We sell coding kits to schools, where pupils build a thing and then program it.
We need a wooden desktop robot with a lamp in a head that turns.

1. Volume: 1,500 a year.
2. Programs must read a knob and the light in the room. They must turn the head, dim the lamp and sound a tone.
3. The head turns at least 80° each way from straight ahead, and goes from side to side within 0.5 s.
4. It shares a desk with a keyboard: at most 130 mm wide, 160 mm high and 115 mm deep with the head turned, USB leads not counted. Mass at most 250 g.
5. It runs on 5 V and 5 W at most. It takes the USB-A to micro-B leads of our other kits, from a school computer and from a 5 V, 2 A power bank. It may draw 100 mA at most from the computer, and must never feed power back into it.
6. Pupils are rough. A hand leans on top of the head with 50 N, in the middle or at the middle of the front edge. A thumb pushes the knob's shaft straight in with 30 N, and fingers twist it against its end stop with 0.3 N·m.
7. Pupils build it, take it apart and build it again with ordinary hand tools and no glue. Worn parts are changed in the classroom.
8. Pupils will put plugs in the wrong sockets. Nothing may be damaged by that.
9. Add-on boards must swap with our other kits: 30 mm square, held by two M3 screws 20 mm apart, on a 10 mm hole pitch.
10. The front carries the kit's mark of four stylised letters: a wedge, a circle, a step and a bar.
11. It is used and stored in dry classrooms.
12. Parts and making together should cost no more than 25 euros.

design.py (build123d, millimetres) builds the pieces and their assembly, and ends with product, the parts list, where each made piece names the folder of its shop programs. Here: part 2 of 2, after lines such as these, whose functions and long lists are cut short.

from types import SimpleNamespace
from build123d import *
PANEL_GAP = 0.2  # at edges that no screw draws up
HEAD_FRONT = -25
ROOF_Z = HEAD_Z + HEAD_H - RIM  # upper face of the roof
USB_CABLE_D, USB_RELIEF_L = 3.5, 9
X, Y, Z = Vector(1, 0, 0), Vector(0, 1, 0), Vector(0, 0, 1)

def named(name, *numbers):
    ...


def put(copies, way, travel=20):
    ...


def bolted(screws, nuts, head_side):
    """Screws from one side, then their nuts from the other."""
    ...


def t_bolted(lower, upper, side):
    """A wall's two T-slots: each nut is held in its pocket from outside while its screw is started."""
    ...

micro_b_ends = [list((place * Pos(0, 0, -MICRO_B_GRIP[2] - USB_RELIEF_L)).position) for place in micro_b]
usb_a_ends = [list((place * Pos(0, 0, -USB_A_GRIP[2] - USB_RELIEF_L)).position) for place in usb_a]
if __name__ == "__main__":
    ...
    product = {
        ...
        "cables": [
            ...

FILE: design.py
            {"d": USB_CABLE_D, "finish": "black rubber", "through": [
                ["body", micro_b_ends[0], list(Y)],
                ["body", [-19, 82, 22], [-1, 0.3, -0.6]],
                ["body", [-36, 77, 9], [-0.7, -0.8, -0.6]],
                ["body", [-40, 63.5, 4], [0, -1, -0.1]],
                ["body", usb_a_ends[0], list(X)]]},
            {"d": USB_CABLE_D, "finish": "black rubber", "through": [
                ["body", micro_b_ends[1], list(Y)],
                ["body", [21, 86, 25], [0.1, 1, -0.4]],
                ["body", [33, 98, 14], [1, 0, -0.7]],
                ["body", [44, 85, 5], [0, -1, -0.2]],
                ["body", usb_a_ends[1], list(-X)]]},
        ],
        # Each lead hangs on its module or on the servo, with its other end free, until the port plugs go in last.
        # The servo's lead goes ahead of it through its plate, and out of the rear window before the sides are on.
        # To change the servo, the head and one side wall come off, which opens the way to both nuts of its plate.
        "order": [
            put("Body floor-1", Z),
            {"group": "controller", "steps": [
                put("Controller-1", Y), put(named("Top socket", 1, 2, 3, 4), Y), put("Servo socket-1", Y), put(named("USB socket", 1, 2), Y),
                put(["Switch body-1", "Switch lever-1"], Y)]},
            {"group": "rear wall", "steps": [
                put("Body rear-1", Y), put(named("Module spacer", 9, 10, 11, 12), Y), put("@controller", Y),
                *bolted(named("Screw", 15, 16, 17, 18), named("Nut", 15, 16, 17, 18), Y)]},
            put("@rear wall", Z),
            put("Body front-1", Z),
            {"group": "neck", "steps": [
                put("Servo plate-1", Z), put(["Servo case-1", "Servo output-1"], Z, 30), put("Body top-1", Z), *bolted(named("Screw", 13, 14), named("Nut", 13, 14), Z)]},
            put("@neck", Z, 40),
            {"group": "knob module", "steps": [
                put("Knob board-1", X), put("Side socket-1", X), put(["Potentiometer body-1", "Potentiometer shaft-1"], X), put("Module plug-1", Y)]},
            {"group": "right wall", "steps": [
                put("Body side-2", X), put(named("Module spacer", 1, 2), X), put("@knob module", X), *bolted(named("Screw", 1, 2), named("Nut", 1, 2), X)]},
            put("@right wall", X),
            *t_bolted(6, 8, X),
            {"group": "buzzer module", "steps": [
                put("Buzzer board-1", -X), put("Side socket-2", -X), put("Buzzer-1", -X), put("Module plug-2", Y)]},
            {"group": "left wall", "steps": [
                put("Body side-1", -X), put(named("Module spacer", 3, 4), -X), put("@buzzer module", -X), *bolted(named("Screw", 3, 4), named("Nut", 3, 4), X)]},
            put("@left wall", -X),
            *t_bolted(5, 7, -X),
            {"group": "lamp module", "steps": [
                put("Lamp board-1", -Y), put("Side socket-3", -Y), put("LED-1", -Y), put("Module plug-3", -Z)]},
            {"group": "back wall", "steps": [
                put("Head back-1", Y), put(named("Module spacer", 5, 6), -Y), put("@lamp module", -Y), *bolted(named("Screw", 19, 20), named("Lock nut", 1, 2), -Y),
                {"put": ["Cable tie-2"], "in_place": "tied"}]},
            {"group": "light module", "steps": [
                put("Light board-1", Z), put("Side socket-4", Z), put("Photoresistor-1", Z), put("Module plug-4", -Y)]},
            {"group": "roof", "steps": [
                put("Head roof-1", Z), put(named("Module spacer", 7, 8), Z), put("@light module", Z), *bolted(named("Screw", 21, 22), named("Lock nut", 3, 4), Z)]},
            {"group": "head base", "steps": [
                put("Head floor-1", Z), put("Horn disc-1", -Z), *bolted(named("Disc screw", 1, 2), named("Nut", 19, 20), -Z),
                put("Servo horn-1", -Z), put(named("Flange screw", 1, 2, 3, 4), Z)]},
            {"group": "head", "steps": [
                put("@back wall", Y), put("@head base", -Y), put("@roof", -Y, 30), {"put": ["Cable tie-1"], "in_place": "tied"},
                put("Head side-1", -X), *t_bolted(9, 11, -X), put("Head side-2", X), *t_bolted(10, 12, X)]},
            put("@head", Z),
            put("Horn screw-1", Z, 70),
            {"put": ["Neck tie-1"], "in_place": "tied"},
            put(named("Port plug", 1, 2, 3, 4), Y),
            put("Servo plug-1", Y),
            *[put([f"Micro-B shell-{n}", f"Micro-B grip-{n}"], Y) for n in (1, 2)],
            *[{"put": [f"USB-A shell-{n}", f"USB-A grip-{n}"], "path": [[0, 0, 10], [0, 40, 0]]} for n in (1, 2)],
        ],
        "show": [
            {"light": True, "seconds": 0.5},
            {"move": {"knob": 125, "pan": 80}, "seconds": 1.4},
            {"move": {"knob": -125, "pan": -80}, "seconds": 2.2},
            {"move": {"knob": 0, "pan": 0}, "seconds": 1.4},
            {"light": False, "seconds": 0.5},
        ],
        "spec": {
            "grams": 180,
            "volts": 5,
            "watts": 5,
            "size": [116, None, 143],
            "loads": [
                {"joint": "pan", "newton_metres": 0.18},  # a stalled servo
                {"on": "Head roof-1", "newtons": 50, "way": [0, 0, -1]},  # a hand leaning on the head
                {"on": "Head roof-1", "newtons": 50, "way": [0, 0, -1], "at": [0, HEAD_FRONT + PANEL_GAP, ROOF_Z]},  # and on its front edge
                {"on": "Potentiometer shaft-1", "newtons": 30, "way": [-1, 0, 0]},  # a thumb on the shaft
                {"joint": "knob", "newton_metres": 0.3},  # fingers against its end stop
            ],
        },
    }
